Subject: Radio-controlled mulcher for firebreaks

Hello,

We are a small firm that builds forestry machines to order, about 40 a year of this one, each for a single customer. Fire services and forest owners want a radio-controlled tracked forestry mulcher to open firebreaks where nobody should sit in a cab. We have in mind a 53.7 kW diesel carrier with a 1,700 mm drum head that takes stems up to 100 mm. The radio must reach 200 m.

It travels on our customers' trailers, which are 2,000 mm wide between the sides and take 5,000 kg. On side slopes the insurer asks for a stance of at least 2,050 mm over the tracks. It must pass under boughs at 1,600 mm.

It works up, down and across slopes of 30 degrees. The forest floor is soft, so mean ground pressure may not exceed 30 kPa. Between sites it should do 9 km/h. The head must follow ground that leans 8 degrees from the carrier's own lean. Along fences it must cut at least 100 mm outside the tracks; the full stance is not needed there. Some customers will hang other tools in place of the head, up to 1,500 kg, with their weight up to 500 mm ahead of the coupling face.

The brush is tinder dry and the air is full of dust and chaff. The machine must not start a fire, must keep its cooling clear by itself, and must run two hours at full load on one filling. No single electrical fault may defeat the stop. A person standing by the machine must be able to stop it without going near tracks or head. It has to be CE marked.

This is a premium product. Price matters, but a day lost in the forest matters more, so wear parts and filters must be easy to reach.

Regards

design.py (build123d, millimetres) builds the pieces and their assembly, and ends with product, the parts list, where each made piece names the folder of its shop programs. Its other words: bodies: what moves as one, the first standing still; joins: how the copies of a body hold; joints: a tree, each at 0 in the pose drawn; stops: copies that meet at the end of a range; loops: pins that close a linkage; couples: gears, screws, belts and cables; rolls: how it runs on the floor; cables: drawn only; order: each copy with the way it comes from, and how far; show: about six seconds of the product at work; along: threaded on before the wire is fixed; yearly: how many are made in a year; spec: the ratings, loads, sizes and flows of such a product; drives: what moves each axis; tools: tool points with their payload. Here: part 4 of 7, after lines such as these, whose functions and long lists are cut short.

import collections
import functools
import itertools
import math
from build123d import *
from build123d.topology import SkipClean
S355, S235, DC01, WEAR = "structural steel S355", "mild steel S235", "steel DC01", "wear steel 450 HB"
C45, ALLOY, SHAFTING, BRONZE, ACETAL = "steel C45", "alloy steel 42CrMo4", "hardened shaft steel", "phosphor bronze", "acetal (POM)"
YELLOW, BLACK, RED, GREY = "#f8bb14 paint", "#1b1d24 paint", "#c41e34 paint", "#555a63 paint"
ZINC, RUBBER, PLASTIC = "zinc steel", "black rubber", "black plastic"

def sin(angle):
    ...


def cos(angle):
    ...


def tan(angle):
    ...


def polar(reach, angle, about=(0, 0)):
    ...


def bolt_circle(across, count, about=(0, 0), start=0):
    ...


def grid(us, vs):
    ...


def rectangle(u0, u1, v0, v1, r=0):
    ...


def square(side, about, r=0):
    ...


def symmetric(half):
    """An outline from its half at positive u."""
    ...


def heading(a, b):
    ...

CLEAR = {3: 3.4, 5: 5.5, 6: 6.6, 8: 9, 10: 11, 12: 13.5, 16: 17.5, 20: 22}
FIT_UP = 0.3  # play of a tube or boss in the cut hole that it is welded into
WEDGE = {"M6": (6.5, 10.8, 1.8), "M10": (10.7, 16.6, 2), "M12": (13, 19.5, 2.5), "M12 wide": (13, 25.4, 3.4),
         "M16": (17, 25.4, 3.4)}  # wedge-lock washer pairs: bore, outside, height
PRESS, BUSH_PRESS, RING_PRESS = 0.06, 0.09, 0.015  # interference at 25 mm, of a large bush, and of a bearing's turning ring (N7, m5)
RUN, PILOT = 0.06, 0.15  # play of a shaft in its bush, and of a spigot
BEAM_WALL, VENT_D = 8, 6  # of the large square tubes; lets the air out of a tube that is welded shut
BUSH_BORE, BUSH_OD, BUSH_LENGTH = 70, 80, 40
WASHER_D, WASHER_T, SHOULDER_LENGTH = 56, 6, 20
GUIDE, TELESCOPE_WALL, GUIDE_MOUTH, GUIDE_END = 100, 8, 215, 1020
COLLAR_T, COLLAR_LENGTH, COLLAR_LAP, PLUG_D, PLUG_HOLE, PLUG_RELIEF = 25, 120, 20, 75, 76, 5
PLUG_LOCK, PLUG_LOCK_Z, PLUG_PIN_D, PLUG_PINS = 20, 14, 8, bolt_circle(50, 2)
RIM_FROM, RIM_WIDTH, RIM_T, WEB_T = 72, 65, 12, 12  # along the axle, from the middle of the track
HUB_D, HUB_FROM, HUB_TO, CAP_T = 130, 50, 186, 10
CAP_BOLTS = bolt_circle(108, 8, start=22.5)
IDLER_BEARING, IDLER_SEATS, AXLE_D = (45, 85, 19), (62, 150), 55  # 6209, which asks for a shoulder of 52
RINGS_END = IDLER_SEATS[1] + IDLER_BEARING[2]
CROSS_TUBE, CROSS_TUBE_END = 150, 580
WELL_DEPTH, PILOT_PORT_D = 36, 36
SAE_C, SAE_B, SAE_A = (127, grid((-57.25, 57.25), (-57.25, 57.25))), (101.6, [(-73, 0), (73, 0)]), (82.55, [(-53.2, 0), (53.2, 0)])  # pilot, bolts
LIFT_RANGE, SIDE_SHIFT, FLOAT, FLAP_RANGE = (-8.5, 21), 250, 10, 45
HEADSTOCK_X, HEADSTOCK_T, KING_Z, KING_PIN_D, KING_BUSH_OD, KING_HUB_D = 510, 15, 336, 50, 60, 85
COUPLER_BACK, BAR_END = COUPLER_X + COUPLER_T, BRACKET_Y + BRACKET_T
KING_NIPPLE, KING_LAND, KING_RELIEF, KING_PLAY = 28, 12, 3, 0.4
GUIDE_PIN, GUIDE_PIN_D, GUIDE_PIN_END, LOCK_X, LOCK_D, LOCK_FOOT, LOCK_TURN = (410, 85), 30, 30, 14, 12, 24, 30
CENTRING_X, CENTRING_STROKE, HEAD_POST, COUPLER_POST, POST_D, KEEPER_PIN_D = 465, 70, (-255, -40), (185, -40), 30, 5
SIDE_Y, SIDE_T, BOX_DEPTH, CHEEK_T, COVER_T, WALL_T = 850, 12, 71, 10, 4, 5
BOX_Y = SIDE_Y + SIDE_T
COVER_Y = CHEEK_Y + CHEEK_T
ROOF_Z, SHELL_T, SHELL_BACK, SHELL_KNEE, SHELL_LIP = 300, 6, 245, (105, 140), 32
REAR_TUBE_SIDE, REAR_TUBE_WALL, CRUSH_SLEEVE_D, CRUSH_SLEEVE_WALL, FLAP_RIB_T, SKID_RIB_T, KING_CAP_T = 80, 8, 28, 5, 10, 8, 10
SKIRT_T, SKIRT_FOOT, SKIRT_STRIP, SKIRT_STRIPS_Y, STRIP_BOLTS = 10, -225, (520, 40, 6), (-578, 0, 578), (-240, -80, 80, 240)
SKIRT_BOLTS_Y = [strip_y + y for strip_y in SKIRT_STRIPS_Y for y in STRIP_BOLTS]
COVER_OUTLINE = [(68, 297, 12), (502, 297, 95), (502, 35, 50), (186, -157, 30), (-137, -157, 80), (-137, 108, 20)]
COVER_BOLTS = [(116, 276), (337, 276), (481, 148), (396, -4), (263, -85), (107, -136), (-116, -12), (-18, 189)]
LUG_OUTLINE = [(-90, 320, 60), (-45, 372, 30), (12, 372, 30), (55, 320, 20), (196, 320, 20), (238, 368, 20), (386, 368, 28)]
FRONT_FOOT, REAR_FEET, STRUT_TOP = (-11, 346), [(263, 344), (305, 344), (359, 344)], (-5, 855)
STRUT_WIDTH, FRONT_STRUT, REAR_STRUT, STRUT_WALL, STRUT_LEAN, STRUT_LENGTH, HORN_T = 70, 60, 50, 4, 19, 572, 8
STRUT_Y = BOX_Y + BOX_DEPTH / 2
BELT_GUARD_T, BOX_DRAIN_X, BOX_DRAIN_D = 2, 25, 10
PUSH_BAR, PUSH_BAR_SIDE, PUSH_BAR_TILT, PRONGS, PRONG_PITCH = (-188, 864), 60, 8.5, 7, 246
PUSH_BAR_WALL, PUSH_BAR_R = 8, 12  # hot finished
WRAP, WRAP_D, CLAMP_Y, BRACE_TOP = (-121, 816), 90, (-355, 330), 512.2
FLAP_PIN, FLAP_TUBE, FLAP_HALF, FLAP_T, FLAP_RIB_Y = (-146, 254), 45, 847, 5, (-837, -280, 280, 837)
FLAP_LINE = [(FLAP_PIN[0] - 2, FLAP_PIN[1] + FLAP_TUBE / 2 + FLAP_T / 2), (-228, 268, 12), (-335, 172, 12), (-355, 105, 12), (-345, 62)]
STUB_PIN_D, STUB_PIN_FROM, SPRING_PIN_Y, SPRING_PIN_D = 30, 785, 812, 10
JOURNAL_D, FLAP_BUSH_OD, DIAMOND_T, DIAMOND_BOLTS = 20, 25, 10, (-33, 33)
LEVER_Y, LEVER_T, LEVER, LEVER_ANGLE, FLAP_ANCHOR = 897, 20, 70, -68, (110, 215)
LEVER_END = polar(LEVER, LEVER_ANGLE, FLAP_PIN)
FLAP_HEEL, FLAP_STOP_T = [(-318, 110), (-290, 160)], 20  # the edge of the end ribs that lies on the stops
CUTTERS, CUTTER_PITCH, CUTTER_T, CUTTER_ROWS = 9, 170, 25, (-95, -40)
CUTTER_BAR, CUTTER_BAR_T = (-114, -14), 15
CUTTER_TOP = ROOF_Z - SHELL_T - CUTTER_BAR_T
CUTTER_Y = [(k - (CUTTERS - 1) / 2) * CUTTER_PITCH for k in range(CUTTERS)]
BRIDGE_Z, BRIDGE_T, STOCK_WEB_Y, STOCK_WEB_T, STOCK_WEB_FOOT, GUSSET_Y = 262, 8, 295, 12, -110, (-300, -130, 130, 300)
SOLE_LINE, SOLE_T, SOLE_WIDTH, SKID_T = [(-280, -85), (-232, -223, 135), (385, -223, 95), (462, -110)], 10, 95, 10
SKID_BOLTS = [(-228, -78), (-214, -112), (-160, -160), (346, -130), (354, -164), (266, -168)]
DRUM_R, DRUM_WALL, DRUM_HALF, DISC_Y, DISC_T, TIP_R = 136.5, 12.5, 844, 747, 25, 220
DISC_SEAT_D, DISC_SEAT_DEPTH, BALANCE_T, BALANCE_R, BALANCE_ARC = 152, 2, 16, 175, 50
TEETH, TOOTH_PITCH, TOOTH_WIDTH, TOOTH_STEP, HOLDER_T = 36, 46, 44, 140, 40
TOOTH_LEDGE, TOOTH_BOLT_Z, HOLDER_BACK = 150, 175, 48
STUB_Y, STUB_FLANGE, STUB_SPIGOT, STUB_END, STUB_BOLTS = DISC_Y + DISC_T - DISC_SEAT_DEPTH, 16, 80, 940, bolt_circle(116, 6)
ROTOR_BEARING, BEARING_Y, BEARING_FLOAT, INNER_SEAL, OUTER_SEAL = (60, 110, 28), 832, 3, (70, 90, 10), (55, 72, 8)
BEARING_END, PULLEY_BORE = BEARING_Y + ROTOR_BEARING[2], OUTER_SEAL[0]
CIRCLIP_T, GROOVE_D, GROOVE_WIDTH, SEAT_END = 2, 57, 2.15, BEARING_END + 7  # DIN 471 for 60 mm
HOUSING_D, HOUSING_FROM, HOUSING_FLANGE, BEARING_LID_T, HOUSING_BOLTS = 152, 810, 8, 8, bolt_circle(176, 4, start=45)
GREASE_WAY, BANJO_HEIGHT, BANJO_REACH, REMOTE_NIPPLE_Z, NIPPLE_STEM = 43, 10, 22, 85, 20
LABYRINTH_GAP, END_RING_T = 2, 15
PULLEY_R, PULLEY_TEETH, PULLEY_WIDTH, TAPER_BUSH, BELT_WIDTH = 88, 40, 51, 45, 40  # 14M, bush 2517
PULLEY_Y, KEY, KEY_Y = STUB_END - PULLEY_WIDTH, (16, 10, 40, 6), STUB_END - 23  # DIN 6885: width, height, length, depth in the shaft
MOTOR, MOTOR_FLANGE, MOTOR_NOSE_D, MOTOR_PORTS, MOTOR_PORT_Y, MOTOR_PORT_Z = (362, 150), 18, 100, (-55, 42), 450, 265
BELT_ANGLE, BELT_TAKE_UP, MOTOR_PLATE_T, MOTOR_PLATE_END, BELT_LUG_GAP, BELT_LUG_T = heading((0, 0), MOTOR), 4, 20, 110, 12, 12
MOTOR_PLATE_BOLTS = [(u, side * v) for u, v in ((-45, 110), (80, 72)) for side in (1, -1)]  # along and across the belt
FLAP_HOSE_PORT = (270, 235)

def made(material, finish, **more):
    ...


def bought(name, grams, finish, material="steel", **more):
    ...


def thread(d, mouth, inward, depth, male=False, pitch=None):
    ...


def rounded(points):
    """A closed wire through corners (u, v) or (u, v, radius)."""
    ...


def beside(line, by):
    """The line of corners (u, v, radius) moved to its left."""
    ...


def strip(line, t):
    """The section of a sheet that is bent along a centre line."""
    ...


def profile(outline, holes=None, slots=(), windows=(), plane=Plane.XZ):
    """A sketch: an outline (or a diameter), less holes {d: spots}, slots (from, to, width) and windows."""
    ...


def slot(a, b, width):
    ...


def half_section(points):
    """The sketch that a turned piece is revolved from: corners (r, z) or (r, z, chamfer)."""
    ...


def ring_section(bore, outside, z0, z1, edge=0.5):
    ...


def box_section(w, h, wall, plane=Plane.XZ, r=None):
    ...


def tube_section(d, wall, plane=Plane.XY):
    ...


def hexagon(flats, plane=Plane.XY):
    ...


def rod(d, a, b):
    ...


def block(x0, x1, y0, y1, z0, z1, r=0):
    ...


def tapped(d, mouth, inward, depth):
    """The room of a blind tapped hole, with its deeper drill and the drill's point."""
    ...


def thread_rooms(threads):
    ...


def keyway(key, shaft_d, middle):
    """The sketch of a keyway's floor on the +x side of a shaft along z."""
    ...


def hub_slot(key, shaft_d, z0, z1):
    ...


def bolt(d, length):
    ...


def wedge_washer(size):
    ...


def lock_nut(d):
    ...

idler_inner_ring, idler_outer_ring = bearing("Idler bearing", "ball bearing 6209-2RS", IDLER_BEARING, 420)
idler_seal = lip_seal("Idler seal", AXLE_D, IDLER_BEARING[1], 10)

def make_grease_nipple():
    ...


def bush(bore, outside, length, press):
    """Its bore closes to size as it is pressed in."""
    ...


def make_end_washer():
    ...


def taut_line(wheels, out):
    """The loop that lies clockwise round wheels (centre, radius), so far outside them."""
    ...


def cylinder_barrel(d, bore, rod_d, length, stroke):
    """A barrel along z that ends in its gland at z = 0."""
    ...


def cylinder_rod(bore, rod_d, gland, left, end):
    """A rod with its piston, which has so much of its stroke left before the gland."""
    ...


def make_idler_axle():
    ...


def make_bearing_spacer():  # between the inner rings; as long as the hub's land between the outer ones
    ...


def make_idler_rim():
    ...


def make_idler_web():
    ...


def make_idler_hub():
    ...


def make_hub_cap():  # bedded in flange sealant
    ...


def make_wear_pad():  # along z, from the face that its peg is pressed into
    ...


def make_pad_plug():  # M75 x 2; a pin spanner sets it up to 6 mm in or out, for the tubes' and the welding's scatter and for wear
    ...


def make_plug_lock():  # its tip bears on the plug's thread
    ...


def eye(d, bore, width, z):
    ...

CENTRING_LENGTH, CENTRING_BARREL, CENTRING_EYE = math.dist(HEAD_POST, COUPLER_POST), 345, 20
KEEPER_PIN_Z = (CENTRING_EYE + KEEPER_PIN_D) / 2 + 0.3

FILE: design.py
def centring_post(back):
    """Along z, forward from the middle of the strut's eye; it is welded through the plate whose back lies at that x."""
    foot, shoulder, journal, tip = CENTRING_X - back, -CENTRING_EYE / 2 - 0.1, (16 - RUN) / 2, KEEPER_PIN_Z + 8
    with BuildPart() as part:
        revolve(half_section([(0, foot), (POST_D / 2, foot, 1), (POST_D / 2, shoulder, 1), (journal, shoulder), (journal, tip, 1), (0, tip)]), Axis.Z)
        add(rod(KEEPER_PIN_D, (-POST_D, 0, KEEPER_PIN_Z), (POST_D, 0, KEEPER_PIN_Z)), mode=Mode.SUBTRACT)
    return part.part


@made(S355, YELLOW)
def make_head_post():
    return centring_post(HEADSTOCK_X + HEADSTOCK_T)


@made(S355, BLACK)
def make_coupler_post():
    return centring_post(COUPLER_BACK)


@bought(f"spring pin ISO 8752 {KEEPER_PIN_D}x30", 3, "blackened steel")
def make_keeper_pin():
    with BuildPart() as part:
        revolve(ring_section(3, KEEPER_PIN_D, -15, 15, 0.3), Axis.Z)
    return part.part


# ---------------------------------------------------------------- head housing
def on_belt(u, v):
    """From the motor's axis, u away from the rotor and v across the belt."""
    return polar(v, BELT_ANGLE + 90, polar(u, BELT_ANGLE, MOTOR))


def head_side(holes, slots=()):
    outline = [(-358, 66, 20), (-364, 150, 90), (-265, 282, 180), (-150, 314, 100), *LUG_OUTLINE, (420, 308, 20), (506, 306, 70), (508, 0, 80),
               (455, -105, 40), (365, -196, 50), (-215, -196, 110)]
    shared = {HOUSING_D + PILOT: [(0, 0)], 12: [*HOUSING_BOLTS, *SKID_BOLTS], CLEAR[16]: [FRONT_FOOT, *REAR_FEET], STUB_PIN_D + 1: [FLAP_PIN],
              13: [(-294, 72), (-310, 55)], 9: [(-77, -170), (-55, -180)]}
    return profile(outline, shared | holes, slots)


@made(S355, YELLOW)
def make_left_side_plate():
    with BuildPart() as part:
        extrude(head_side({CLEAR[12]: [FLAP_ANCHOR], PILOT_PORT_D: [FLAP_HOSE_PORT]}), SIDE_T / 2, both=True)
    return part.part


@made(S355, YELLOW)
def make_right_side_plate():  # the motor's plate slides in its slots to tension the belt
    ways = [(MOTOR, MOTOR_NOSE_D + 4), *((on_belt(*spot), CLEAR[12]) for spot in MOTOR_PLATE_BOLTS),
            *(((MOTOR[0] + x, MOTOR[1] + z), 26) for x, z in SAE_C[1])]  # these clear the heads of the motor's bolts
    with BuildPart() as part:
        extrude(head_side({}, [(polar(-BELT_TAKE_UP, BELT_ANGLE, at), polar(BELT_TAKE_UP, BELT_ANGLE, at), d) for at, d in ways]),
                SIDE_T / 2, both=True)
    return part.part


@made(S355, YELLOW)
def make_shell():
    z = ROOF_Z - SHELL_T / 2
    with BuildPart() as part:
        extrude(profile(strip([(-128, z), (SHELL_KNEE[0], z, 18), (SHELL_BACK, SHELL_KNEE[1], 18), (SHELL_BACK, -130)], SHELL_T)), SIDE_Y, both=True)
        add([rod(CLEAR[12], (x, y, ROOF_Z - SHELL_T), (x, y, ROOF_Z)) for x, y in grid(CUTTER_ROWS, CUTTER_Y)], mode=Mode.SUBTRACT)
    return part.part


@made(S355, YELLOW)
def make_shell_lip():  # closes the gap behind the flap's tube
    with BuildPart() as part:
        extrude(profile(rectangle(-SIDE_Y, SIDE_Y, 0, SHELL_LIP), plane=Plane.YZ), SHELL_T)
    return part.part


REAR_TUBE = (SHELL_BACK + (SHELL_T + REAR_TUBE_SIDE) / 2, -80)


@made(S355, YELLOW)
def make_rear_tube():
    with BuildPart() as part:
        extrude(box_section(REAR_TUBE_SIDE, REAR_TUBE_SIDE, REAR_TUBE_WALL), SIDE_Y, both=True)
        add([rod(VENT_D, (0, 0, -REAR_TUBE_SIDE), (0, 0, 0)), *(rod(8, (0, y, 0), (REAR_TUBE_SIDE, y, 0)) for y in SKIRT_BOLTS_Y)], mode=Mode.SUBTRACT)
    return part.part


@made("rubber NR", RUBBER)
def make_rear_skirt():  # conveyor belting; it hangs to the soles' level, stops what the teeth throw back, and folds over stumps
    top, foot, notch = REAR_TUBE_SIDE / 2 - 2 * REAR_TUBE_WALL, SKIRT_FOOT - REAR_TUBE[1], STOCK_WEB_FOOT - REAR_TUBE[1] - 2
    web = [(STOCK_WEB_Y + side * (STOCK_WEB_T / 2 + 2), z, r) for side, z, r in ((-1, top, 0), (-1, notch, 2), (1, notch, 2), (1, top, 0))]
    with BuildPart() as part:
        extrude(profile(symmetric([*web, (SIDE_Y - 2, top), (SIDE_Y - 2, foot, 10)]), {CLEAR[8]: [(y, 0) for y in SKIRT_BOLTS_Y]}, plane=Plane.YZ),
                SKIRT_T)
    return part.part


@made(S235, ZINC)
def make_skirt_strip():
    long, high, t = SKIRT_STRIP
    with BuildPart() as part:
        extrude(profile(rectangle(-long / 2, long / 2, -high / 2, high / 2, 5), {CLEAR[8]: [(y, 0) for y in STRIP_BOLTS]}, plane=Plane.YZ), t)
    return part.part


@made(S355, YELLOW)
def make_cutter_bar():  # backs the counter cutters from side plate to side plate
    with BuildPart() as part:
        extrude(profile(rectangle(*CUTTER_BAR, -SIDE_Y, SIDE_Y), {CLEAR[12]: grid(CUTTER_ROWS, CUTTER_Y)}, plane=Plane.XY), CUTTER_BAR_T)
    return part.part


@made(S355, YELLOW)
def make_flap_stop():  # x runs up the rib's edge
    with BuildPart() as part:
        extrude(profile([(1, 0), (45, 0), (45, -40, 12), (1, -40, 12)]), FLAP_STOP_T / 2, both=True)
    return part.part


@made(WEAR, "blackened steel")
def make_counter_cutter():
    top = CUTTER_TOP
    with BuildPart() as part:
        extrude(profile([(-112, top), (-20, top), (-20, 232), (-46, 246, 6), (-54, 227), (-80, 240, 6), (-90, 215), (-112, 240, 10)]),
                CUTTER_T / 2, both=True)
        add([tapped(12, (x, 0, top), (0, 0, -1), 19) for x in CUTTER_ROWS], mode=Mode.SUBTRACT)
    return part.part


WALL_JOINT, DEFLECTOR_TOP, DEFLECTOR_ANGLE, DEFLECTOR_FULL, DEFLECTOR_LENGTH = (495.5, 120), (-128, 122), 218, 120, 228


UPPER_WALL = [(WALL_JOINT[0], WALL_JOINT[1] + 0.5), (WALL_JOINT[0], ROOF_Z - WALL_T / 2, 92), (-190, ROOF_Z - WALL_T / 2, 150), (-335, 195, 45),
              polar(WALL_T / 2 + 0.8, DEFLECTOR_ANGLE - 90, polar(DEFLECTOR_FULL - 8, DEFLECTOR_ANGLE, DEFLECTOR_TOP))]
WALL_NOSE = next(edge for edge in rounded(UPPER_WALL).edges().filter_by(GeomType.CIRCLE) if edge.radius < 50)
WALL_PLUG_ANGLE = 170
WALL_PLUG = polar(WALL_NOSE.radius + WALL_T / 2, WALL_PLUG_ANGLE, tuple(WALL_NOSE.arc_center)[:2])


@made(S235, YELLOW)
def make_upper_wall():
    mouth, way = Vector(WALL_PLUG[0], 0, WALL_PLUG[1]), Vector(cos(WALL_PLUG_ANGLE), 0, sin(WALL_PLUG_ANGLE))
    with BuildPart() as part:
        extrude(profile(strip(UPPER_WALL, WALL_T)), BOX_DEPTH / 2, both=True)
        add(rod(8, mouth + way, mouth - way * (WALL_T + 1)), mode=Mode.SUBTRACT)
    return part.part


@made(S235, YELLOW)
def make_lower_wall():
    floor = -150.5
    with BuildPart() as part:
        extrude(profile(strip([WALL_JOINT, (WALL_JOINT[0], 39, 45), (184, floor, 45), (-130.5, floor, 74), (-130.5, 113)], WALL_T)),
                BOX_DEPTH / 2, both=True)
        add(rod(BOX_DRAIN_D, (BOX_DRAIN_X, 0, floor - WALL_T), (BOX_DRAIN_X, 0, floor + WALL_T)), mode=Mode.SUBTRACT)
        add(rod(8, (WALL_JOINT[0] - WALL_T, 0, REMOTE_NIPPLE_Z), (WALL_JOINT[0] + WALL_T, 0, REMOTE_NIPPLE_Z)), mode=Mode.SUBTRACT)
    return part.part


@made(S235, YELLOW)
def make_deflector():  # u runs down its slope, v out from the side plate
    with BuildPart() as part:
        extrude(profile([(0, 0), (DEFLECTOR_LENGTH, 0), (DEFLECTOR_LENGTH, 6), (DEFLECTOR_FULL, BOX_DEPTH), (0, BOX_DEPTH)]), WALL_T / 2, both=True)
    return part.part


@made(S355, YELLOW)
def make_cheek():
    outline = [(-222, 48, 5), (-345, 196, 52), (-255, 288, 160), (-150, 312, 100), *LUG_OUTLINE, (412, 304, 10), (502, 304, 80), *COVER_OUTLINE[2:5],
               (-137, 112, 3)]
    window = beside([COVER_OUTLINE[-1], *((x, z, max(r, 30)) for x, z, r in COVER_OUTLINE), COVER_OUTLINE[0]], -22)[1:-1]
    holes = {10: COVER_BOLTS, CLEAR[16]: [FRONT_FOOT, *REAR_FEET], 36: [FLAP_PIN], 8: [(FLAP_PIN[0] + x, FLAP_PIN[1]) for x in DIAMOND_BOLTS]}
    with BuildPart() as part:
        extrude(profile(outline, holes), CHEEK_T / 2, both=True)
        extrude(profile(window, {30: COVER_BOLTS}), CHEEK_T, both=True, mode=Mode.SUBTRACT)  # leaves an ear at each bolt
    return part.part


@made(S235, YELLOW)
def make_side_cover():
    upper = [((236 - 23 * k, 217 - 23 * k), (402, 217 - 23 * k), 9) for k in range(3)]
    lower = [((-45, 33 - 29 * k), (209 - 16 * k, 33 - 29 * k), 9) for k in range(4)]
    with BuildPart() as part:
        extrude(profile(COVER_OUTLINE, {CLEAR[10]: COVER_BOLTS}, upper + lower), COVER_T / 2, both=True)
    return part.part


@made(DC01, BLACK)
def make_belt_guard():  # shuts a cover's slots against fingers and chips: the belt runs behind the right one, the shaft's end behind the left
    with BuildPart() as part:
        extrude(profile(COVER_OUTLINE, {CLEAR[10]: COVER_BOLTS}), BELT_GUARD_T / 2, both=True)
    return part.part


@made(S355, YELLOW)
def make_headstock():
    king = (0, KING_Z)
    ways = [*(((side * GUIDE_PIN[0], GUIDE_PIN[1]), GUIDE_PIN_D + 0.6) for side in (1, -1)), (COUPLER_POST, POST_D + 6)]
    arcs = [(Edge.make_three_point_arc(*(polar(math.dist(king, pin), heading(king, pin) + turn, king) for turn in (-FLOAT, 0, FLOAT))), width)
            for pin, width in ways]
    with BuildPart() as part:
        with BuildSketch(Plane.YZ):
            add(Face(rounded(symmetric([(400, -125, 30), (478, 20, 60), (478, 280, 25), (60, 392, 60)]))))
            for spot, d in ((king, KING_HUB_D), (HEAD_POST, POST_D)):
                with Locations(spot):
                    Circle((d + FIT_UP) / 2, mode=Mode.SUBTRACT)
            for arc, width in arcs:  # the ends of the guide pins' slots stop the float
                SlotArc(arc, width, mode=Mode.SUBTRACT)
        extrude(amount=HEADSTOCK_T)
    return part.part


@made(S355, BLACK)
def make_king_hub():
    with BuildPart() as part:
        revolve(ring_section(KING_BUSH_OD, KING_HUB_D, 0, BUSH_LENGTH, 1), Axis.Z)
        add(rod(8, (0, 0, KING_NIPPLE), (KING_HUB_D, 0, KING_NIPPLE)), mode=Mode.SUBTRACT)
    return part.part


@made(BRONZE, "bronze")
def make_king_bush():  # bears on a land, and opens to both ends, so that the head rocks onto the pads and guide pins
    bore, land = (KING_PIN_D + BUSH_PRESS - 0.01) / 2, (KING_NIPPLE - KING_LAND / 2, KING_NIPPLE + KING_LAND / 2)
    with BuildPart() as part:
        add(bush(KING_PIN_D, KING_BUSH_OD, BUSH_LENGTH, BUSH_PRESS))
        for edge, end in zip(land, (0, BUSH_LENGTH)):
            revolve(half_section([(0, edge), (bore, edge), (bore + abs(end - edge) * tan(KING_RELIEF), end), (0, end)]), Axis.Z, mode=Mode.SUBTRACT)
        add(rod(5, (0, 0, KING_NIPPLE), (KING_HUB_D, 0, KING_NIPPLE)), mode=Mode.SUBTRACT)  # lets the grease in
    return part.part


def on_shell(z):
    """The x of the shell's sloping back at that height."""
    top = (SHELL_KNEE[0], ROOF_Z - SHELL_T / 2)
    slope = -heading(top, (SHELL_BACK, SHELL_KNEE[1]))
    return top[0] + (top[1] - z) / tan(slope) + SHELL_T / 2 / sin(slope) + 0.1


@made(S355, YELLOW)
def make_stock_web():
    back, shelf, heel = SHELL_BACK + SHELL_T / 2 + 0.1, REAR_TUBE[1] + REAR_TUBE_SIDE / 2, REAR_TUBE[0] + REAR_TUBE_SIDE / 2
    outline = [(on_shell(BRIDGE_Z), BRIDGE_Z), (on_shell(160), 160), (back + 6, 150), (back, 120), (back, shelf), (heel, shelf),
               (heel, STOCK_WEB_FOOT), (HEADSTOCK_X, STOCK_WEB_FOOT), (HEADSTOCK_X, BRIDGE_Z)]
    with BuildPart() as part:
        extrude(profile(outline, {130: [(385, 110)]}), STOCK_WEB_T / 2, both=True)
    return part.part


@made(S355, YELLOW)
def make_stock_bridge():
    with BuildPart() as part:
        extrude(profile(rectangle(on_shell(BRIDGE_Z), HEADSTOCK_X, -312, 312), windows=[rectangle(215, 375, y, y + 170, 30) for y in (-215, 45)],
                        plane=Plane.XY), BRIDGE_T)
    return part.part


@made(S355, YELLOW)
def make_stock_gusset():
    with BuildPart() as part:
        extrude(profile([(0, 0), (0, 50), (-10, 50), (-115, 6), (-115, 0)]), BRIDGE_T / 2, both=True)
    return part.part


@made(S355, BLACK)
def make_skid_plate():
    sole = beside(SOLE_LINE, SOLE_T / 2 + 0.1)
    top = [(441, -62, 10), (200, -185, 40), (-118, -185, 45), (-176, -42, 22), (-208, -28, 22)]
    with BuildPart() as part:
        extrude(profile([*sole, *top], {CLEAR[12]: [*SKID_BOLTS, (-200, -140), (-134, -196)]}), SKID_T / 2, both=True)
    return part.part


@made(WEAR, BLACK)
def make_skid_sole():
    with BuildPart() as part:
        extrude(profile(strip(SOLE_LINE, SOLE_T)), SOLE_WIDTH / 2, both=True)
    return part.part


@made(S355, BLACK)
def make_skid_rib():  # u rises from the sole, v runs out from the skid plate
    with BuildPart() as part:
        extrude(profile([(0.1, 0), (32, 0), (32, 8), (8, 78), (0.1, 78)]), SKID_RIB_T / 2, both=True)
    return part.part


# ---------------------------------------------------------------- flap
@made(S355, YELLOW)
def make_flap_tube():
    with BuildPart() as part:
        extrude(tube_section(FLAP_TUBE, (FLAP_TUBE - STUB_PIN_D) / 2), FLAP_HALF, both=True)
        add([rod(SPRING_PIN_D, (-FLAP_TUBE, 0, z), (FLAP_TUBE, 0, z)) for z in (-SPRING_PIN_Y, SPRING_PIN_Y)], mode=Mode.SUBTRACT)
    return part.part


@made(S355, YELLOW)
def make_flap_skin():
    lean = heading(FLAP_LINE[1], FLAP_LINE[0])
    with BuildPart() as part:
        extrude(profile(strip(FLAP_LINE, FLAP_T)), FLAP_HALF, both=True)
        add(Plane((FLAP_LINE[0][0], 0, FLAP_LINE[0][1]), z_dir=(-sin(lean), 0, cos(lean)), x_dir=(cos(lean), 0, sin(lean)))
            * rod(8, (-25, 0, -FLAP_T), (-25, 0, FLAP_T)), mode=Mode.SUBTRACT)
    return part.part


@made(S355, YELLOW)
def make_flap_rib():
    under = beside(FLAP_LINE, FLAP_T / 2 + 0.1)
    with BuildPart() as part:
        extrude(profile([(FLAP_PIN[0] - 14, under[0][1] - 2), *under[1:], (*FLAP_HEEL[0], 30), (*FLAP_HEEL[1], 60), (-205, 228, 60),
                         (FLAP_PIN[0] - 8, 238)], {FLAP_TUBE + FIT_UP: [FLAP_PIN]}), FLAP_RIB_T / 2, both=True)
    return part.part


LEVER_PIN_Y = LEVER_Y + LEVER_T / 2


@made(ALLOY, YELLOW)
def make_flap_pin():  # along z, from the middle of the head
    slip, journal, shoulder = STUB_PIN_D / 2 - 0.1, (JOURNAL_D - RUN) / 2, COVER_Y - 0.5
    with BuildPart() as part:
        revolve(half_section([(0, STUB_PIN_FROM), (slip, STUB_PIN_FROM, 1), (slip, shoulder, 0.5), (journal, shoulder),
                              (journal, COVER_Y + DIAMOND_T, 1), (0, COVER_Y + DIAMOND_T)]), Axis.Z)
        add([rod(SPRING_PIN_D, (-FLAP_TUBE, 0, z), (FLAP_TUBE, 0, z)) for z in (SPRING_PIN_Y, LEVER_PIN_Y)], mode=Mode.SUBTRACT)
    return part.part


@bought("spring pin ISO 8752 10x45", 19, "blackened steel")
def make_spring_pin():
    with BuildPart() as part:
        revolve(ring_section(6, SPRING_PIN_D, -FLAP_TUBE / 2, FLAP_TUBE / 2), Axis.Z)
    return part.part


@made(S355, YELLOW)
def make_pin_flange():
    with BuildPart() as part:
        extrude(profile([(-60, 0, 12), (0, -33, 28), (60, 0, 12), (0, 33, 28)], {FLAP_BUSH_OD: [(0, 0)], CLEAR[8]: [(x, 0) for x in DIAMOND_BOLTS]},
                        plane=Plane.XY), DIAMOND_T)
    return part.part


@made(BRONZE, "bronze")
def make_flap_bush():
    return bush(JOURNAL_D, FLAP_BUSH_OD, DIAMOND_T, PRESS)


@made(S355, ZINC)
def make_flap_lever():  # about the flap's pin
    end = polar(LEVER, -LEVER_ANGLE)
    with BuildPart() as part:
        with BuildSketch():
            Circle(27)
            SlotCenterPoint(polar(LEVER / 2, -LEVER_ANGLE), end, 36)
            Circle(STUB_PIN_D / 2, mode=Mode.SUBTRACT)
            with Locations(end):
                Circle(6, mode=Mode.SUBTRACT)
        extrude(amount=LEVER_T)
        add(rod(SPRING_PIN_D, (-LEVER, 0, LEVER_T / 2), (LEVER, 0, LEVER_T / 2)), mode=Mode.SUBTRACT)
    return part.part


@made(S355, YELLOW)
def make_flap_anchor():
    with BuildPart() as part:
        extrude(profile(42, {12: [(0, 0)]}, plane=Plane.XY), LEVER_Y - SHOULDER_LENGTH - BOX_Y)
    return part.part


FLAP_RAM, FLAP_BARREL, FLAP_STROKE, FLAP_LEFT = math.dist(FLAP_ANCHOR, LEVER_END), 165, 57, 53.7  # the flap shuts before the piston bottoms
FLAP_UNIT = f"hydraulic cylinder 32/18 x {FLAP_STROKE}, eyes 16, 160 bar"


@bought(FLAP_UNIT, 900, BLACK)
def make_flap_barrel():
    with BuildPart() as part:
        with Locations((0, 0, FLAP_BARREL)):
            add(Solid.revolve(cylinder_barrel(39, 32, 18, FLAP_BARREL - 25, FLAP_STROKE).face(), 360, Axis.Z))
        add(block(-10, 10, -9, 9, 11, 28))
        extrude(eye(32, 16, SHOULDER_LENGTH - 0.5, 0), SHOULDER_LENGTH - 0.5)
    return part.part


@bought(FLAP_UNIT, 520, "chrome")
def make_flap_rod():
    with BuildPart() as part:
        revolve(cylinder_rod(32, 18, FLAP_BARREL, FLAP_LEFT, FLAP_RAM - 12), Axis.Z)
        extrude(eye(32, 16, SHOULDER_LENGTH - 0.5, FLAP_RAM), SHOULDER_LENGTH - 0.5)
    return part.part


# ---------------------------------------------------------------- rotor; its round pieces are drawn along z, from the middle of the head
@made(S355, BLACK)
def make_rotor_tube():
    with BuildPart() as part:
        extrude(tube_section(2 * DRUM_R, DRUM_WALL), DRUM_HALF, both=True)
    return part.part


@made(S355, BLACK)
def make_rotor_disc():  # seat, bore and threads of both discs are cut in line, when the drum is welded and stress relieved
    with BuildPart() as part:
        extrude(profile(2 * (DRUM_R - DRUM_WALL) - FIT_UP, {STUB_SPIGOT: [(0, 0)], 16: STUB_BOLTS}, plane=Plane.XY.offset(DISC_Y)), DISC_T)
        extrude(profile(DISC_SEAT_D, plane=Plane.XY.offset(STUB_Y)), DISC_SEAT_DEPTH, mode=Mode.SUBTRACT)
    return part.part


@made(S355, BLACK)
def make_drum_end_ring():  # shuts the drum round the bearing's housing; spent grease fills the gap, and wire winds on the housing, not the seal
    with BuildPart() as part:
        extrude(profile(2 * (DRUM_R - DRUM_WALL) - FIT_UP, {HOUSING_D + 2 * LABYRINTH_GAP: [(0, 0)]}, plane=Plane.XY.offset(DRUM_HALF)), -END_RING_T)
    return part.part


@made(S355, BLACK)
def make_balance_weight():
    with BuildPart() as part:
        extrude(tube_section(2 * BALANCE_R, BALANCE_R - DRUM_R - FIT_UP / 2), BALANCE_T)
        extrude(profile([(0, 0), *(polar(2 * BALANCE_R, side * BALANCE_ARC / 2) for side in (-1, 1))], plane=Plane.XY), BALANCE_T, mode=Mode.INTERSECT)
    return part.part


@made(S355, BLACK)
def make_tooth_holder():  # its ramp limits the bite
    outline = [(0, TOOTH_LEDGE), (0, 204), (HOLDER_BACK, 197, 6), (HOLDER_BACK, 156), (80, 146, 15), (100, 100), (60, 60), (-120, 20), (-146, 22),
               (-172, 78, 60), (-135, 140, 110), (-82, 174, 10), (-52, TOOTH_LEDGE, 12)]
    with BuildPart() as part:
        extrude(profile(outline, {2 * DRUM_R + FIT_UP: [(0, 0)]}), HOLDER_T / 2, both=True)
        add(rod(CLEAR[16], (0, 0, TOOTH_BOLT_Z), (HOLDER_BACK, 0, TOOTH_BOLT_Z)), mode=Mode.SUBTRACT)
    return part.part


TIP_SEAT = [(-27, 212), (-18, 196, 10.5), (-30, 190)]
TOOTH_OUTLINE = [(0, TOOTH_LEDGE), (0, 205), *TIP_SEAT, (-30, TOOTH_LEDGE, 2)]


@bought(f"tungsten carbide mulcher tip, {TOOTH_WIDTH} wide, 11 % cobalt, for silver brazing", 185, "#6a6d72 steel", "tungsten carbide")
def make_carbide_tip():
    with BuildPart() as part:
        extrude(profile([(-42.5, TIP_R - 5), (-42, TIP_R - 4), *TIP_SEAT]), TOOTH_WIDTH / 2, both=True)
    return part.part


@made(ALLOY, "blackened steel")
def make_tooth():
    with BuildPart() as part:
        extrude(profile(TOOTH_OUTLINE), TOOTH_WIDTH / 2, both=True)
        add(rod(16, (0, 0, TOOTH_BOLT_Z), (-30, 0, TOOTH_BOLT_Z)), mode=Mode.SUBTRACT)
    return part.part


@made(ALLOY, "steel")
def make_stub_shaft():
    flange, land, seat, end = STUB_Y + STUB_FLANGE, INNER_SEAL[0] / 2, (ROTOR_BEARING[0] + RING_PRESS) / 2, PULLEY_BORE / 2
    groove = [(seat, BEARING_END), (GROOVE_D / 2, BEARING_END), (GROOVE_D / 2, BEARING_END + GROOVE_WIDTH), (seat, BEARING_END + GROOVE_WIDTH)]
    with BuildPart() as part:
        revolve(half_section([(0, STUB_Y - 15), (STUB_SPIGOT / 2 - 0.02, STUB_Y - 15, 1), (STUB_SPIGOT / 2 - 0.02, STUB_Y), (74, STUB_Y, 1),
                              (74, flange, 1), (land, flange), (land, BEARING_Y, 0.5),
                              (seat, BEARING_Y), *groove, (seat, SEAT_END, 1), (end, SEAT_END), (end, STUB_END, 1), (0, STUB_END)]), Axis.Z)
        add([rod(CLEAR[16], (x, y, STUB_Y), (x, y, flange)) for x, y in STUB_BOLTS], mode=Mode.SUBTRACT)
        extrude(keyway(KEY, PULLEY_BORE, KEY_Y), KEY[1], mode=Mode.SUBTRACT)
    return part.part


@bought("circlip DIN 471 60x2", 13, "blackened steel", "spring steel", flexible=True)
def make_circlip():
    with BuildPart() as part:
        extrude(profile(GROOVE_D + 11.6, {GROOVE_D: [(0, 0)]}, windows=[rectangle(0, GROOVE_D, -2, 2)],
                        plane=Plane.XY.offset(BEARING_END)), CIRCLIP_T)
    return part.part


# The seats are wider than the bearings: the left one floats, and two rings locate the right one. Grease comes in through the lid, whose
# seal faces it, passes the rollers, and lifts the inner seal, which faces the drum: so each stroke of the gun drives the dirt out.
BEARING_LID_Y, SEAT_FLOOR, SEAT_ROOF = BOX_Y + HOUSING_FLANGE, BEARING_Y - BEARING_FLOAT, BEARING_END + BEARING_FLOAT + 0.2


@made(S355, BLACK)
def make_bearing_housing():
    seat, seal = ROTOR_BEARING[1] / 2, INNER_SEAL[1] / 2
    with BuildPart() as part:
        revolve(half_section([(seal, HOUSING_FROM, 0.5), (HOUSING_D / 2, HOUSING_FROM, 2), (HOUSING_D / 2, BOX_Y), (100, BOX_Y),
                              (100, BEARING_LID_Y, 1), (seat, BEARING_LID_Y, 1), (seat, SEAT_FLOOR), (seal, SEAT_FLOOR)]), Axis.Z)
        add([rod(CLEAR[12], (x, y, BOX_Y), (x, y, BEARING_LID_Y)) for x, y in HOUSING_BOLTS], mode=Mode.SUBTRACT)
    return part.part


@made(S355, BLACK)
def make_bearing_lid():  # bedded in flange sealant
    spigot, seal, top = ROTOR_BEARING[1] / 2 - 0.05, OUTER_SEAL[1] / 2, BEARING_LID_Y + BEARING_LID_T
    with BuildPart() as part:
        revolve(half_section([(48, SEAT_ROOF), (spigot, SEAT_ROOF, 1), (spigot, BEARING_LID_Y), (100, BEARING_LID_Y), (100, top, 1), (seal, top, 0.5),
                              (seal, BEARING_LID_Y), (seal - 3, BEARING_LID_Y), (seal - 3, SEAT_END), (48, SEAT_END)]), Axis.Z)
        add([rod(CLEAR[12], (x, y, BEARING_LID_Y), (x, y, top)) for x, y in HOUSING_BOLTS], mode=Mode.SUBTRACT)
        add(rod(6, (GREASE_WAY, 0, SEAT_END), (GREASE_WAY, 0, top)), mode=Mode.SUBTRACT)
    return part.part


@bought("grease banjo M6 for 4 mm line, with hollow screw and seals", 12, "brass", "brass", threads=[thread(6, (0, 0, 0), (0, 0, -1), 6, male=True)])
def make_grease_banjo():
    ring = BANJO_HEIGHT - 3
    with BuildPart() as part:
        revolve(half_section([(0, -6), (3, -6, 0.6), (3, 0), (5, 0), (5, ring), (0, ring)]), Axis.Z)
        extrude(hexagon(8, Plane.XY.offset(ring)), BANJO_HEIGHT - ring)
        add(rod(6, (0, 0, ring / 2), (BANJO_REACH, 0, ring / 2)))
    return part.part


@bought("bulkhead grease nipple DIN 71412 M8, with push-in end for 4 mm line", 12, ZINC, threads=[thread(8, (0, 0, 0), (0, 0, -1), 5.5, male=True)])
def make_remote_nipple():
    with BuildPart() as part:
        add([make_grease_nipple(), rod(6.4, (0, 0, -NIPPLE_STEM), (0, 0, 0))])
    return part.part


@made(S235, "steel")
def make_locating_ring():
    with BuildPart() as part:
        extrude(tube_section(ROTOR_BEARING[1] - 0.5, 6), BEARING_FLOAT)
    return part.part


@bought(f"toothed pulley 40-14M-40 with taper bush 2517, bore {PULLEY_BORE}", 6200, GREY, "cast iron")
def make_pulley():  # drawn with its bush tightened
    bore, flange, bush_r = PULLEY_BORE / 2 - 0.03, 2.5, 43
    front, back = PULLEY_Y + flange, STUB_END - flange
    with BuildPart() as part:
        extrude(profile(2 * PULLEY_R, {9.5: bolt_circle(2 * PULLEY_R - 3, PULLEY_TEETH), 150: [(0, 0)]}, plane=Plane.XY.offset(front)), back - front)
        revolve(half_section([(bore, STUB_END - TAPER_BUSH), (66, STUB_END - TAPER_BUSH), (68, PULLEY_Y), (PULLEY_R + 4, PULLEY_Y),
                              (PULLEY_R + 4, front), (77, front), (77, back), (PULLEY_R + 4, back),
                              (PULLEY_R + 4, STUB_END), (bush_r + 0.5, STUB_END), (bush_r + 0.5, back), (bush_r - 0.5, back),
                              (bush_r - 0.5, STUB_END), (bore, STUB_END)]), Axis.Z)
        add([hub_slot(KEY, PULLEY_BORE, PULLEY_Y, STUB_END), *(rod(6.4, (0, y, STUB_END - 7), (0, y, STUB_END)) for y in (-bush_r, bush_r))],
            mode=Mode.SUBTRACT)
    return part.part


@bought("toothed belt 1344-14M-40, carbon cord", 430, RUBBER, "rubber")
def make_belt():  # its teeth are left off
    with BuildPart() as part:
        extrude(profile(slot((0, 0), MOTOR, 2 * PULLEY_R + 9), slots=[((0, 0), MOTOR, 2 * PULLEY_R)]), BELT_WIDTH / 2, both=True)
    return part.part


MOTOR_FACE, MOTOR_PLATE_HOLES = SIDE_Y - MOTOR_PLATE_T, [polar(math.hypot(*spot), heading((0, 0), spot) + BELT_ANGLE) for spot in SAE_C[1]]


@made(S355, BLACK)
def make_motor_plate():  # x runs away from the rotor
    half = [(MOTOR_PLATE_END, 88, 20), (-20, 132, 18), (-65, 132, 18), (-96, 70, 20)]
    with BuildPart() as part:
        extrude(profile(half + [(u, -v, r) for u, v, r in half[::-1]], {SAE_C[0] + FIT_UP: [(0, 0)], CLEAR[12]: MOTOR_PLATE_HOLES, 12: MOTOR_PLATE_BOLTS},
                        plane=Plane.XY), MOTOR_PLATE_T)
        add(tapped(10, (MOTOR_PLATE_END, 0, MOTOR_PLATE_T / 2), (-1, 0, 0), 26), mode=Mode.SUBTRACT)
    return part.part


@made(S355, YELLOW)
def make_belt_lug():  # its screw draws the motor's plate back
    with BuildPart() as part:
        extrude(profile([(-25, MOTOR_PLATE_T), (-16, -6, 8), (16, -6, 8), (25, MOTOR_PLATE_T)], {CLEAR[10]: [(0, MOTOR_PLATE_T / 2)]},
                        plane=Plane.YZ), BELT_LUG_T)
    return part.part


MOTOR_UNIT = "hydraulic axial piston motor 64 cm3, 380 bar, SAE C, with belt-load bearing, speed sensor and make-up valves"
FLANGE_SCREWS = bolt_circle(80, 4, start=45)  # ISO 6164, DN 32
HOSE_END_HEIGHT, HOSE_END_LEAN, HOSE_FLANGE_T = 150, 12, 30

PORT_FACE = Plane((0, MOTOR[1] - MOTOR_PORT_Z, MOTOR_PORT_Y), (cos(HOSE_END_LEAN), sin(HOSE_END_LEAN), 0), (sin(HOSE_END_LEAN), -cos(HOSE_END_LEAN), 0))
PORT_THREADS = [thread(12, PORT_FACE.from_local_coords((port + x, y, 0)), -PORT_FACE.z_dir, 24) for port in MOTOR_PORTS for x, y in FLANGE_SCREWS]


@bought(MOTOR_UNIT, 31000, BLACK, "cast iron", threads=PORT_THREADS)
def make_rotor_motor():  # -y is up
    back = MOTOR_PORT_Y - 45
    with BuildPart() as part:
        extrude(profile(square(146, (0, 0), 16), {CLEAR[12]: SAE_C[1]}, plane=Plane.XY.offset(MOTOR_FACE)), -MOTOR_FLANGE)
        add([rod(SAE_C[0], (0, 0, 640), (0, 0, MOTOR_FACE + 12.5)), rod(MOTOR_NOSE_D, (0, 0, MOTOR_FACE), (0, 0, PULLEY_Y - 5))])
        add([block(-80, 80, -80, 80, back, 660, 22), PORT_FACE * block(-100, 88, -44, 50, -70, 0, 2)])
        add([rod(PULLEY_BORE + 0.1, (0, 0, 779.7), (0, 0, PULLEY_Y)), *thread_rooms(PORT_THREADS)], mode=Mode.SUBTRACT)
    return part.part


@bought(MOTOR_UNIT, 2900, "steel")
def make_motor_shaft():
    with BuildPart() as part:
        revolve(half_section([(0, 780), (PULLEY_BORE / 2, 780), (PULLEY_BORE / 2, STUB_END, 1), (0, STUB_END)]), Axis.Z)
        extrude(keyway(KEY, PULLEY_BORE, KEY_Y), KEY[1], mode=Mode.SUBTRACT)
    return part.part


@bought("hose end 1 inch on a square flange ISO 6164 DN 32, 400 bar, with O-ring", 1900, ZINC)
def make_hose_flange():
    with BuildPart() as part:
        extrude(profile(square(86, (0, 0), 12), {CLEAR[12]: FLANGE_SCREWS}, plane=Plane.XY), HOSE_FLANGE_T)
        for d, low, high in ((32, 0, 70), (46, 38, 58), (42, 66, HOSE_END_HEIGHT)):
            extrude(profile(d, plane=Plane.XY.offset(HOSE_FLANGE_T + low)), high - low)
    return part.part


# ---------------------------------------------------------------- push bar
def strut(depth, below, length, holes):
    """Along z from its lower bolt."""
    with BuildPart() as part:
        extrude(box_section(depth, STRUT_WIDTH, STRUT_WALL, Plane.XY.offset(-below)), length + below)
        add([rod(CLEAR[16], (0, -STRUT_WIDTH, z), (0, STRUT_WIDTH, z)) for z in holes], mode=Mode.SUBTRACT)
    return part.part


@made(S355, BLACK)
def make_front_strut():
    return strut(FRONT_STRUT, 30, STRUT_LENGTH, [0])


@made(S355, BLACK)
def make_rear_strut():
    between = math.dist(REAR_FEET[-1], STRUT_TOP)
    return strut(REAR_STRUT, 28, between + 20, [0, between])


@made(S235, BLACK)
def make_crush_sleeve():  # keeps a strut from closing under its bolt
    with BuildPart() as part:
        extrude(tube_section(CRUSH_SLEEVE_D, CRUSH_SLEEVE_WALL), STRUT_WIDTH / 2 - STRUT_WALL, both=True)
    return part.part


HORN_HEEL = [(32, 878, 30), (32, 812, 30), (-100, 798, 25), (-120, 722, 22), (-182, 722, 22)]


@made(S355, BLACK)
def make_horn_plate():
    with BuildPart() as part:
        extrude(profile([(-360, 876, 18), (-356, 936, 20), *HORN_HEEL, (-218, 852, 20)], {CLEAR[16]: [STRUT_TOP]}), HORN_T / 2, both=True)
    return part.part


@made(S355, BLACK)
def make_inner_horn():
    with BuildPart() as part:
        extrude(profile([(-146, 895, 5), *HORN_HEEL, (-200, 822, 5), (-150, 815, 8)], {CLEAR[16]: [STRUT_TOP]}), HORN_T / 2, both=True)
    return part.part


@made(S355, BLACK)
def make_push_tube():
    with BuildPart() as part:
        extrude(box_section(PUSH_BAR_SIDE, PUSH_BAR_SIDE, PUSH_BAR_WALL, r=PUSH_BAR_R), STRUT_Y - STRUT_WIDTH / 2, both=True)
        add(rod(VENT_D, (0, 0, -PUSH_BAR_SIDE), (0, 0, 0)), mode=Mode.SUBTRACT)
    return part.part


@made(S355, BLACK)
def make_brace():  # u runs out from the middle of the head, v up the strut
    side, top = STRUT_Y - STRUT_WIDTH / 2, BRACE_TOP
    with BuildPart() as part:
        extrude(profile([(side, 365), (560, top), (402, top), (402, 462, 25), (610, 430, 330), (790, 310, 330), (842, 232, 12), (side, 232)]),
                HORN_T / 2, both=True)
    return part.part


PRONG_ROOT, PRONG_LENGTH, PRONG_T = -PUSH_BAR_SIDE / 2, 122, 8


@made("cast steel", BLACK)
def make_prong():  # about the middle of the push tube
    top = PUSH_BAR_SIDE / 2 + PRONG_T

    def keel(x, half, deep):
        return profile(symmetric([(3, top - deep), (half, top - PRONG_T), (half, top)]), plane=Plane.YZ.offset(x))

    with BuildPart() as part:
        loft([keel(PRONG_ROOT, 32, 52), keel(PRONG_ROOT - PRONG_LENGTH, 12, 11)])
        extrude(profile([(PRONG_ROOT, -32), (15, -32, 10), (15, 32, 10), (PRONG_ROOT, 32)], plane=Plane.XY.offset(top)), -PRONG_T)
    return part.part


@bought("spiral hose guard 90 mm", 900, "#2b2d36 plastic", "PE")
def make_hose_guard():  # its turns are drawn as rings
    start, turns, r = CLAMP_Y[0] - 20, 24, WRAP_D / 2
    pitch = (CLAMP_Y[1] + 20 - start) / turns
    grooves = [(r - deep, start + k * pitch + along) for k in range(2, turns - 1) for deep, along in ((0, -5), (3, -2), (3, 2), (0, 5))]
    with BuildPart() as part:
        revolve(half_section([(r - 4.5, start), (r, start), *grooves, (r, start + turns * pitch), (r - 4.5, start + turns * pitch)]), Axis.Z)
    return part.part


CLIP_UNIT = "T-bolt hose clip, black stainless band 20 x 0.8"


@bought(CLIP_UNIT, 60, BLACK, "stainless steel", flexible=True)
def make_clamp_band():  # round push tube and hose wrap; about the middle of the tube
    wrap = polar(math.dist(PUSH_BAR, WRAP), heading(PUSH_BAR, WRAP) + PUSH_BAR_TILT)
    r, half = PUSH_BAR_R, PUSH_BAR_SIDE / 2 - PUSH_BAR_R
    held = [((-half, -half), r), ((-half, half), r), ((half, half), r), (wrap, WRAP_D / 2)]
    with BuildPart() as part:
        extrude(profile(taut_line(held, 0.8), windows=[taut_line(held, 0)]), 10, both=True)
    return part.part


@bought(CLIP_UNIT, 110, ZINC, "stainless steel")
def make_clamp_screw():  # spot-welded to the band
    x, z = PRONG_ROOT - 0.8 - 10, -18
    with BuildPart() as part:
        add([rod(20, (x, -22, z), (x, 22, z)), rod(9, (x, -58, z), (x, 48, z)), rod(18, (x, -52, z), (x, -34, z)), rod(18, (x, 32, z), (x, 48, z))])
    return part.part


# ---------------------------------------------------------------- places, and the steps that fill them
UP, DOWN, FRONT, REAR, OUT, IN = (0, 0, 1), (0, 0, -1), (-1, 0, 0), (1, 0, 0), (0, 1, 0), (0, -1, 0)
HERE, SIDES, CLEAR_OF_ALL = Location(), {1: "right", -1: "left"}, 2500
PLACES, BODIES, JOINS, GROUPS = collections.defaultdict(list), collections.defaultdict(list, hull=[]), [], collections.Counter()
JOINTS, COUPLES, LOOPS, STOPS, DRIVES, ROLLING = [], [], [], [], [], []


def facing(at, way, x_dir=None):
    return Plane(origin=at, x_dir=x_dir, z_dir=way).location


def across(spot, y=0, turn=0):
    """With its z outward, through the spot (x, z)."""
    return facing((spot[0], y, spot[1]), OUT, (cos(turn), 0, sin(turn)))


def inward(spot, y):
    return facing((spot[0], y, spot[1]), IN, REAR)


def upright(spot, y=0):
    return Pos(spot[0], y, spot[1])


def plain(vector):
    return [round(v, 4) + 0.0 for v in Vector(vector)]


class Bench:
    """Where a group is built: the body that its pieces belong to, their frame and side, and the steps so far."""

    def __init__(self, name, body, frame=HERE, side=1, steps=None):
        self.name, self.body, self.frame, self.side, self.steps = name, body, frame, side, [] if steps is None else steps

    def on(self, side=None, body=None, frame=None):
        return Bench(self.name, body or self.body, frame or self.frame, side or self.side, self.steps)

    def aside(self, name, body=None):
        return Bench(name, body or self.body, self.frame, self.side)

    def both_sides(self):
        return [self.on(side) for side in SIDES]

    def handed(self, vector):
        x, y, z = Vector(vector)
        return Vector(x, self.side * y, z)

    def place(self, place):
        plane = Plane(place)
        return self.frame * facing(self.handed(plane.origin), self.handed(plane.z_dir), self.handed(plane.x_dir))

    def point(self, *at):
        return plain((self.frame * Pos(self.handed(at))).position)

    def way(self, way):
        return plain(Vector(self.point(*way)) - self.frame.position)

    def step(self, names, way, travel, path):
        self.steps.append({"put": names} | ({"path": [self.way(move) for move in path]} if path else {"from": self.way(Vector(way).normalized()),
                "travel": travel}))

    def copies(self, make, places, body, joins):
        names = [f"{make.title}-{len(PLACES[make]) + k}" for k in range(1, len(places) + 1)]
        PLACES[make] += [self.place(place) for place in places]
        BODIES[body or self.body] += names
        JOINS.extend([name, other, kind] for kind, others in joins.items() for name in names for other in others)
        return names

    def put(self, make, *places, way=None, travel=CLEAR_OF_ALL, path=None, body=None, **joins):
        """Each copy comes along its own z unless a way or a path is given."""
        places = places or [HERE]
        names, batches = self.copies(make, places, body, joins), collections.defaultdict(list)
        for name, place in zip(names, places):
            batches[tuple(plain(way or Plane(place).z_dir))].append(name)
        for direction, batch in batches.items():
            self.step(batch, direction, travel, path)
        return names

    def screw(self, make, *places, travel=None, washer=None, **more):
        """A screw in a tapped hole is set with thread locker, unless it has a wedge-lock washer."""
        travel = travel or int(make.title.split("x")[-1]) + 5
        if washer:
            self.put(wedge_washer(washer), *places, travel=travel, **more)
            places = [place * Pos(0, 0, WEDGE[washer][2]) for place in places]
        return self.put(make, *places, travel=travel, **more)

    def with_it(self, make, *places, body=None, **joins):
        """Another part of the unit that was just put in."""
        names = self.copies(make, places or [HERE], body, joins)
        self.steps[-1]["put"] = self.steps[-1]["put"] + names
        return names

    def wind_on(self, make, *places, **joins):
        names = self.copies(make, places, None, joins)
        self.steps.append({"put": names, "in_place": "wound"})
        return names

    def take(self, group, way=UP, travel=CLEAR_OF_ALL, path=None):
        GROUPS[group.name] += 1
        name = f"{group.name} {GROUPS[group.name]}"
        self.steps.append({"group": name, "steps": group.steps})
        self.step(["@" + name], way, travel, path)


def joint(name, kind, on, at, axis, moves=None, **more):
    JOINTS.append({"name": name, "type": kind, "on": on, "moves": moves or name, "at": at, "axis": plain(axis), **more})


def drive(name, fixed, moving, rated, peak, speed, brake=True):  # a cylinder's brake is its load-holding valves
    DRIVES.append({"joint": name, "by": fixed + moving, "rated": rated, "peak": peak, "speed": speed, "brake": brake})


def ram(bench, name, on, moves, foot, head, y, pivot, swing):
    """Joints and loop of a cylinder from its foot to a pin that swings about the pivot; gives its place."""
    pins = [polar(math.dist(pivot, head), heading(pivot, head) - swing[0] - (swing[1] - swing[0]) * k / 20, pivot) for k in range(21)]
    tilts = [(heading(foot, head) - heading(foot, pin) + 180) % 360 - 180 for pin in pins]
    strokes = [math.dist(foot, pin) - math.dist(foot, head) for pin in pins]
    along, start = Vector(head[0] - foot[0], 0, head[1] - foot[1]).normalized(), bench.point(foot[0], y, foot[1])
    joint(f"{name} barrel", "hinge", on, start, OUT, range=[round(min(*tilts, 0) - 0.1, 1), round(max(*tilts, 0) + 0.1, 1)])
    joint(f"{name} rod", "slide", f"{name} barrel", start, bench.way(along), range=[round(min(strokes) - 0.1, 1), round(max(strokes) + 0.1, 1)])
    LOOPS.append({"between": [f"{name} rod", moves], "at": bench.point(head[0], y, head[1]), "axis": list(OUT)})
    return facing((foot[0], y, foot[1]), along, (along.Z, 0, -along.X))


def panel_mount(bench, make, place, panel, d=22):
    """A unit through a panel, with its lock nut behind."""
    names = bench.put(make, place, travel=60)
    bench.put(lock_nut(d), place * Pos(0, 0, -panel) * Rot(180, 0, 0), travel=55)
    return names


# ---------------------------------------------------------------- track units, put together
def fit_idlers(unit, arm, axis, name):
    """The axle through an arm, and a wheel on each end of it; gives the rims."""
    rims = {}
    unit.put(make_idler_axle, axis * across((0, 0)), travel=300, weld=arm)
    for end, place in (("outer", across), ("inner", inward)):
        body, hub_place = f"{name} {end} idler", Pos(axis.position) * place((0, 0), 0)
        away = Plane(hub_place).z_dir
        wheel = unit.aside("idler wheel", body)
        hub = wheel.put(make_idler_hub, hub_place)
        web = wheel.put(make_idler_web, hub_place, travel=200, weld=hub)
        rims[body] = wheel.put(make_idler_rim, hub_place, travel=200, weld=web)
        for seat, way in zip(IDLER_SEATS, (-away, away)):
            if way == away:
                wheel.put(make_bearing_spacer, hub_place, travel=120, body=unit.body)
            wheel.put(idler_outer_ring, hub_place * Pos(0, 0, seat), way=way, travel=60, press=hub)
            wheel.with_it(idler_inner_ring, hub_place * Pos(0, 0, seat), body=unit.body)
        wheel.put(idler_seal, hub_place * Pos(0, 0, HUB_FROM), way=-away, travel=30, press=hub)
        unit.take(wheel, away, 200)
        unit.put(make_end_washer, hub_place * Pos(0, 0, RINGS_END), travel=40)
        unit.screw(bolt(16, 35), hub_place * Pos(0, 0, RINGS_END + WASHER_T))
        unit.put(make_hub_cap, hub_place, travel=30, body=body)
        unit.screw(bolt(10, 25), *(hub_place * Pos(x, y, HUB_TO + CAP_T) for x, y in CAP_BOLTS), body=body)
        joint(body, "hinge", unit.body, unit.point(*(hub_place * Pos(0, 0, RIM_FROM + RIM_WIDTH / 2)).position), IN)
    return rims


def fit_pad_plug(shop, seat, lock_side):
    """The plug is turned in until its pad meets the beam, turned back a sixth of a turn, and locked."""
    plug = shop.aside("pad plug")
    plug.put(make_wear_pad, seat * Pos(0, 0, -TELESCOPE_WALL) * Rot(180, 0, 0), travel=20, press=plug.put(make_pad_plug, seat))
    from_below = [Vector(DOWN) * CROSS_TUBE] if lock_side < 0 else []
    shop.take(plug, path=[Plane(seat).z_dir * 45, *from_below])
    shop.put(make_plug_lock, seat * facing((0, lock_side * (PLUG_D / 2 + PLUG_LOCK), PLUG_LOCK_Z), (0, lock_side, 0)),
             path=[(0, lock_side * (PLUG_LOCK + 5), 0), *from_below])
